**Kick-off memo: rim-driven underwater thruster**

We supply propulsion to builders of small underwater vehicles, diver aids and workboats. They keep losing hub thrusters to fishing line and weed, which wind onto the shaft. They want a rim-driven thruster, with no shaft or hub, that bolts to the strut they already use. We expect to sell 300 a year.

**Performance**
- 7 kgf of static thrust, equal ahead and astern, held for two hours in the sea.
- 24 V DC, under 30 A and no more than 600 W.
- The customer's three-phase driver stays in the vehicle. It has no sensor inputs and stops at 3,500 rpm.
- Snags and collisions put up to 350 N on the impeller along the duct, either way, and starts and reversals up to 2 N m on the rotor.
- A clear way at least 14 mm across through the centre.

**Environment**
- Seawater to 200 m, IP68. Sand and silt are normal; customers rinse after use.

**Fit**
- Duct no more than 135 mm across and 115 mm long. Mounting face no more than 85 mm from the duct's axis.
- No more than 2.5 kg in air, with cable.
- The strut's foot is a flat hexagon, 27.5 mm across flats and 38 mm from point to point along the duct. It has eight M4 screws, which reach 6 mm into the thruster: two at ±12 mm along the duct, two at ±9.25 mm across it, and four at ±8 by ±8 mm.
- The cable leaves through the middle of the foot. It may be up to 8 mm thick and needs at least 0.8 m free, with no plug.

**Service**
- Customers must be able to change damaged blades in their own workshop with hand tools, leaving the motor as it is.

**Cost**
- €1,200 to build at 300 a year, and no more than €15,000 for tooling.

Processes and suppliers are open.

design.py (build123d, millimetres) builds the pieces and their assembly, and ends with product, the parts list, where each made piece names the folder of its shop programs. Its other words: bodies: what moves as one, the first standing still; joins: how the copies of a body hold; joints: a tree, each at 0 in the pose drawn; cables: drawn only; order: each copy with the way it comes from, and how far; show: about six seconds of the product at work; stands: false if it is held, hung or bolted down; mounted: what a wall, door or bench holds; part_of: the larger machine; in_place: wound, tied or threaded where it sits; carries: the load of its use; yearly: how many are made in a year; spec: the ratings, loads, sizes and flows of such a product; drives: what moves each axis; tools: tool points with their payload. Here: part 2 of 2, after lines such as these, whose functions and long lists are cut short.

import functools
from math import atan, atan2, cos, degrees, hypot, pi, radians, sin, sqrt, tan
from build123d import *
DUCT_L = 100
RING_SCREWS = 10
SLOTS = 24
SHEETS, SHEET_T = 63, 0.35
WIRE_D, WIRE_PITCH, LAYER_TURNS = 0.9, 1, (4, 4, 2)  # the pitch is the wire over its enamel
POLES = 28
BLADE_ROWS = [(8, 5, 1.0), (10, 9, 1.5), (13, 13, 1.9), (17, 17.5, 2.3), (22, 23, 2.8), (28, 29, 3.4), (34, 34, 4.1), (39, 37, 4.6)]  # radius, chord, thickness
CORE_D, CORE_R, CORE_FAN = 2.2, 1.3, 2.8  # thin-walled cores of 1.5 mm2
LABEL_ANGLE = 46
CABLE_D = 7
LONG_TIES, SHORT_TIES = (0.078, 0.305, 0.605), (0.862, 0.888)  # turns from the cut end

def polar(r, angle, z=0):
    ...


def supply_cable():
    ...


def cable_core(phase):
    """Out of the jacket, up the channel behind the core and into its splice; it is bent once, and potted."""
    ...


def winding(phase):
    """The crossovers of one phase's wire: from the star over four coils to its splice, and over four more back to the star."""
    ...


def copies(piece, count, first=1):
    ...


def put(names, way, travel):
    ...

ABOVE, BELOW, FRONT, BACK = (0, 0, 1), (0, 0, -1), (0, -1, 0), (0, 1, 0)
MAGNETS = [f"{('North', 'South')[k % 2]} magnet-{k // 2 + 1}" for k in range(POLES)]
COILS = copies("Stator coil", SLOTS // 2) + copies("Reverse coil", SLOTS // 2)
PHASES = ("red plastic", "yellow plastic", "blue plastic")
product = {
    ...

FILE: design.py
    # One rail: 24 V DC, 30 A, from the vehicle's fuse and stop contactor to its sensorless three-phase driver, which stays in the vehicle.
    # Motor: the driver's U, V and W reach it by the 3 x 1.5 mm2 cable and the three splices: 25 A rated, 34 A peak, 0.059 N m an ampere.
    # The cable is cooled by the sea: at 25 A it loses 17 W a metre and 0.7 V, and its cores run about 15 K over the water.
    # Each phase is two parallel paths of four coils, in star; its wire is cut only at the star. There is no brake, encoder or other sensor.
    # Held still in the water it gives 7 kgf at 3,000 rpm and 20 A, and at the full 24 V about 7.6 kgf at 3,100 rpm and 21 A.
    "cables": [
        {"d": CABLE_D, "finish": "black rubber", "through": supply_cable()},  # its jacket is polyurethane
        *[{"d": CORE_D, "finish": colour, "through": cable_core(k)} for k, colour in enumerate(PHASES)],
        # The coils' own wire, running on from tooth to tooth; where it changes level it passes inside the others, between two coils
        *[{"d": WIRE_D, "finish": "copper", "through": crossover} for k in range(3) for crossover in winding(k)],
    ],
    "order": [
        put("Housing-1", ABOVE, 10),  # its bore is primed for the resin
        # The next four pieces slide down the cable. Its cores, stripped long, are laid up the channel of the empty housing and stand out of the bay
        put("O-ring-1", FRONT, 10), put("Gland sleeve-1", FRONT, 20), put("Cable O-ring-1", FRONT, 10), put("Saddle-1", FRONT, 25),
        put(copies("Crown screw", 4) + copies("Flank screw", 2), FRONT, 20),
        {"group": "stator", "steps": [  # on a keyed mandrel, which lines up the slots
            *[put(name, ABOVE, 10) for name in copies("Lamination", SHEETS)],
            put("End insulator-1", BELOW, 10), put("Wire guide-1", ABOVE, 10), put("Winding fence-1", ABOVE, 10),
            put(copies("Slot liner", SLOTS), ABOVE, 35),
            {"put": COILS, "in_place": "wound"},
            put("Star splice-1", ABOVE, 10)]},
        put("@stator", ABOVE, 55),  # its lug slides down the three cores
        put(copies("Phase splice", 3), ABOVE, 20),  # each over a bare core and its tap, then soldered and clipped; the iron slants in from the open bore, over the coils
        put("Stop ring-1", ABOVE, 15),
        {"put": ["Stator potting-1"], "in_place": "poured"},
        put(["Bearing outer ring-1", "Bearing inner ring-1"], BELOW, 20),
        {"group": "lower end", "steps": [put("End ring-1", ABOVE, 10), put("Shim-1", ABOVE, 15), put("Seat O-ring-1", ABOVE, 15)]},  # the O-ring is folded in
        put("@lower end", BELOW, 15),
        put(copies("Ring screw", RING_SCREWS), BELOW, 30),
        {"group": "rotor", "steps": [
            put("Rotor tube-1", ABOVE, 10),
            put("Return ring half-1", FRONT, 50), put("Return ring half-2", BACK, 50),  # a band draws them down while the glue cures
            put(copies("Magnet comb", 2), FRONT, 50), put(copies("Magnet comb", 2, 3), BACK, 50),
            *[put(name, polar(1, 360 / POLES * k), 10) for k, name in enumerate(MAGNETS)],
            {"put": ["Magnet wrap-1"], "in_place": "wound"},  # then it is balanced on its journals to G6.3, by drilling both flanges and sealing the holes
            put("Journal O-ring-1", BELOW, 20), put("Journal O-ring-2", ABOVE, 20)]},  # stretched over the journals
        put("@rotor", ABOVE, 70),  # on a brass guide through the still empty tube, against the magnets' pull
        put(["Bearing outer ring-2", "Bearing inner ring-2"], ABOVE, 20),
        put("Impeller-1", ABOVE, 50),
        put("Lock ring-1", ABOVE, 30),  # 30 N m and a removable thread locker, while a key from below holds the tube by its notches
        {"group": "upper end", "steps": [put("End ring-2", BELOW, 10), put("Shim-2", BELOW, 15), put("Seat O-ring-2", BELOW, 15)]},  # the O-ring keeps the shim in
        put("@upper end", ABOVE, 15),
        put(copies("Ring screw", RING_SCREWS, RING_SCREWS + 1), ABOVE, 30),
        put("Label film-1", polar(1, LABEL_ANGLE - 90), 10), put("Label-1", polar(1, LABEL_ANGLE - 90), 10),
        {"put": copies("Long cable tie", len(LONG_TIES)) + copies("Short cable tie", len(SHORT_TIES)), "in_place": "tied"},
    ],
    "show": [{"move": {"rotor": 360}, "seconds": 1.5}, {"move": {"rotor": 1440}, "seconds": 2, "steady": True}, {"move": {"rotor": 360}, "seconds": 2.5}],
    "part_of": "underwater vehicle",
    "stands": False,
    "mounted": ["Saddle-1"],
    "carries": [{"on": ["Impeller-1"], "newtons": 350, "way": [0, 0, 1]}],
    "spec": {"size": [None, None, DUCT_L], "grams": 2100,
             "volts": 24, "watts": 600, "ip": 68,  # to 200 m
             "loads": [{"on": "Impeller-1", "newtons": 350, "way": [0, 0, -1]}, {"joint": "rotor", "newton_metres": 2}],
             "flows": [{"of": "water", "in": [0, 0, DUCT_L - 5], "out": [0, 0, 5], "bore": 2 * BLADE_ROWS[0][0]}]},
}
